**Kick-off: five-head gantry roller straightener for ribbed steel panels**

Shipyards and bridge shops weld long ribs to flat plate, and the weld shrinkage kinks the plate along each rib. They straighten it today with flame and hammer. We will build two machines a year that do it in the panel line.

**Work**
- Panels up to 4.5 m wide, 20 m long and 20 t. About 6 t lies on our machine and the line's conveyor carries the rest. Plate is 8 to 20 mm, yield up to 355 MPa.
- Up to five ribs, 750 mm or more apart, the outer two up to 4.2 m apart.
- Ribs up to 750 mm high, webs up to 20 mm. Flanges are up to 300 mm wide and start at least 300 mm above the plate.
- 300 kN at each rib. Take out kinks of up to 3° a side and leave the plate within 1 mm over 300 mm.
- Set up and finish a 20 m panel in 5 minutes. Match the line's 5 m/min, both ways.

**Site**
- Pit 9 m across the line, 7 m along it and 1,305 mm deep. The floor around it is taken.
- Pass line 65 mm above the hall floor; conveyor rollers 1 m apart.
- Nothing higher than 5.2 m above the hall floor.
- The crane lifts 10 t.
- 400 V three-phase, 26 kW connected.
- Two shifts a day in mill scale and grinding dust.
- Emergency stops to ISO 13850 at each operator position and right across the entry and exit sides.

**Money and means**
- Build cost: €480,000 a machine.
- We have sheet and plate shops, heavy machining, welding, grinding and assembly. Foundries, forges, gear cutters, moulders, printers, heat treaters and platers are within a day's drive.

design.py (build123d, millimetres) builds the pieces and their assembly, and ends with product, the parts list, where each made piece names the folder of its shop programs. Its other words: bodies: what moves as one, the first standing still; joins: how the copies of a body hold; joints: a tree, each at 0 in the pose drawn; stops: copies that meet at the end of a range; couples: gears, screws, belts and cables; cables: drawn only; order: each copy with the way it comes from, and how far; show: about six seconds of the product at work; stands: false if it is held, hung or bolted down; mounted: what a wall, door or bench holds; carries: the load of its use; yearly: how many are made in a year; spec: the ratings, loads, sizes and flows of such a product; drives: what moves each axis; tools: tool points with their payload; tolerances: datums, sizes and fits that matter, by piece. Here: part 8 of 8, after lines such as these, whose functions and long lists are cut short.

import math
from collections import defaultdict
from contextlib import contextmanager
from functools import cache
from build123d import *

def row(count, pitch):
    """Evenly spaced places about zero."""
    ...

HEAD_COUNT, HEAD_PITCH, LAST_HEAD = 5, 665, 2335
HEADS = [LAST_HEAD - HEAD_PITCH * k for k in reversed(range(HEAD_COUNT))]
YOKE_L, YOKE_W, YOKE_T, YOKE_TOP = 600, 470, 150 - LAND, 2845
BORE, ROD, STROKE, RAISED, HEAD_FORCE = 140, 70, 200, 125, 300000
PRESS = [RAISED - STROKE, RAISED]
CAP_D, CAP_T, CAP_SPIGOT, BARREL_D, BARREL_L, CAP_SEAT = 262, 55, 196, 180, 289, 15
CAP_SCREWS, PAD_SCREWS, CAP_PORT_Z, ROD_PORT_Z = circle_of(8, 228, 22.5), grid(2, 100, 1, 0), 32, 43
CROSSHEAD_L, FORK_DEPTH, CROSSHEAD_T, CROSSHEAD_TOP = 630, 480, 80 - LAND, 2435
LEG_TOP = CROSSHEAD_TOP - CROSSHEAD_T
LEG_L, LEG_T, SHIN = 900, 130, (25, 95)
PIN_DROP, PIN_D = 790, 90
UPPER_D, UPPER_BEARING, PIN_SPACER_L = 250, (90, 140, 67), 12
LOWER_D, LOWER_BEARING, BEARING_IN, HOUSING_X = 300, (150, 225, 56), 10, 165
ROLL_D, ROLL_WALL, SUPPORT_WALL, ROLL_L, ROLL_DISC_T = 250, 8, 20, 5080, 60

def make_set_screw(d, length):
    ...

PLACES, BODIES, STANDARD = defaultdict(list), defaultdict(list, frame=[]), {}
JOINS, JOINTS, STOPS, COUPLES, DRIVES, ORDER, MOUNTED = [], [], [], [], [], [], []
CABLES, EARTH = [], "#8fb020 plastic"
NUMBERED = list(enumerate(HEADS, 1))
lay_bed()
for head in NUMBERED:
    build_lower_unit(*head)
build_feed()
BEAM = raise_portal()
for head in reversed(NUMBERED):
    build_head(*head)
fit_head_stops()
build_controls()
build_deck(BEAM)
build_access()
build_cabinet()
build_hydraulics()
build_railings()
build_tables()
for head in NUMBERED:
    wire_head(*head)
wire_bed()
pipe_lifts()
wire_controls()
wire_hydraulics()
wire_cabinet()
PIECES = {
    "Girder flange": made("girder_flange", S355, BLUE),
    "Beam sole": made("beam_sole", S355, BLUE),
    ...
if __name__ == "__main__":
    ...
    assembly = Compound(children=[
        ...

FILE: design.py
        *[place * make_set_screw(8, 12) for place in PLACES["Set screw M8x12"]],  # Set screw M8x12
        *[place * make_set_screw(12, 20) for place in PLACES["Set screw M12x20"]],  # Set screw M12x20
    ])


def all_heads(name, values):
    return {f"{name} {n}": value for n, value in enumerate(values, 1)}


def spread(offsets):
    return {**all_heads("traverse", offsets), **all_heads("lower traverse", offsets)}


OVER_RIBS = [rib - x for rib, x in zip(row(HEAD_COUNT, 900), HEADS)]
product = {
    "name": "Five-head gantry roller straightener for ribbed steel panels",
    "yearly": 2,
    "pieces": PIECES,
    "bodies": BODIES,
    "joins": JOINS,
    "joints": JOINTS,
    "stops": STOPS,
    "couples": COUPLES,
    "drives": DRIVES,  # the brake of a press or a lift is its load-holding valve
    # a head presses, and carries nothing
    "tools": [{"on": f"Fork leg-{2 * (HEAD_COUNT - n) + 1}", "at": [x - CROSSHEAD_L / 2 + SHIN[1], 0, LEG_TOP - PIN_DROP], "payload_kg": 0} for n, x in NUMBERED],
    # 400 V 3N~, 80 A: mains cable, main breaker, then the stop contactors, which feed
    #   the feed inverter (40 A branch breaker; 31 A, 47 A peak): feed motor by one cable in the front trunk pipe, its brake and encoder by the other;
    #   ten traverse inverters (16 A branch breaker; 1.5 A, 2.3 A peak each): each motor, with its brake and encoder, by a screened hybrid cable of
    #   its own: the upper ones through their energy chains and the heads' junction boxes, the lower ones through the rear trunk and their energy chains;
    #   the pump starter (11 A, with its own breaker): pump motor, by its cable on the deck.
    # 230 V, 6 A: phase and neutral from the main breaker, ahead of the contactors, through the lamp breaker: both work lamps, by the terminal rail,
    #   their outlets and the lamp conduit.
    # 24 V, 20 A, from the power supply: controller, safety relay, fan, horn and signal tower; proportional, unloading and dump valves by the
    #   valve terminal box; home switches, rib feelers, stroke encoders and pressure transducers by each head's second trailing cable; lift encoders
    #   and entry sensor by the bed's junction box and its signal cable; height sensors by their leads; console through its arm; pendant by its
    #   conduit and energy chain. A fieldbus runs from the controller to all eleven inverters.
    # Earth: from the mains cable to the terminal rail, on to the cabinet's studs, its doors and the deck's boss, and in every power cable.
    # The stop buttons of console and pendant, the two on the rear columns and all four trip wires (these six by the bed's stop cable) open the safety
    #   relay: all inverters lose their torque, the contactors drop, the spring brakes close, the valves centre and the accumulators dump.
    # Oil, 25 MPa: tank, pump, relief block, line filters, both manifolds, safety block, accumulators. The pump gives 23 l/min up to 12 MPa and
    #   11 l/min at 25. The accumulators, charged to 18 MPa, give 16 l: a whole unloaded stroke of all five presses at 20 mm/s. A working stroke of
    #   60 mm takes 4.6 l and leaves 21.7 MPa; the pump puts that back in 25 s. Each press valve has two pipes and two hoses to its head's
    #   counterbalance valve, which is piped in steel to the cylinder; each lift valve has two pipes to its cylinders. The oil returns from the
    #   safety block through both manifolds, the cooler and the return filter; the pump's case and the relief block drain through dip pipes.
    "cables": CABLES,
    "order": ORDER,  # frames are welded and painted before anything bought goes on; here welding and fitting alternate
    "show": [
        {"move": {**spread(OVER_RIBS), **all_heads("press", [PRESS[1] - 5] * HEAD_COUNT), "pendant": -1300, "console": -25}, "seconds": 1.8},
        {"move": {**all_heads("press", [PRESS[0] + 17] * HEAD_COUNT), "front lift": 10, "rear lift": -10}, "seconds": 1},
        {"move": {"feed": 360, **{f"{hand} roller {n}": 360 * LOWER_D / UPPER_D for hand in ("left", "right") for n, _ in NUMBERED},
                  **{f"{place} table roller {k}": 360 * LOWER_D / ROLL_D for place in ("front", "rear") for k in (1, 2)}}, "seconds": 1.8, "steady": True},
        {"move": {**all_heads("press", [0] * HEAD_COUNT), "front lift": 0, "rear lift": 0}, "seconds": 0.6},
        {"move": {**spread([0] * HEAD_COUNT), "pendant": 0, "console": 0}, "seconds": 1.4},
    ],
    "spec": {
        "grams": 31500000,
        "volts": 400,
        "watts": 26000,
        "loads": [{"joint": "press 3", "newtons": HEAD_FORCE}, {"in": "Cylinder barrel-1", "bar": 250}],
        "flows": [{"of": "oil", "bar": 250, "in": [LAST_HEAD, CAP_D / 2 + 15, YOKE_TOP + CAP_PORT_Z], "out": [LAST_HEAD, 30, YOKE_TOP + CAP_SEAT + 6], "bore": 8}],
    },
    "carries": [{"on": ["Support tube-1", "Support tube-2", *[f"Roll tube-{n}" for n in range(1, 5)]], "newtons": 60000}],  # the share of a 20 t panel that lies on the machine
    # pairs of dowel holes are reamed through both pieces once these are aligned and screwed together
    "tolerances": {"together": [["Yoke", "Front cheek"], ["Yoke", "Rear cheek"], ["Crosshead", "Fork leg"]]},
    "stands": False,
    "mounted": MOUNTED,
}
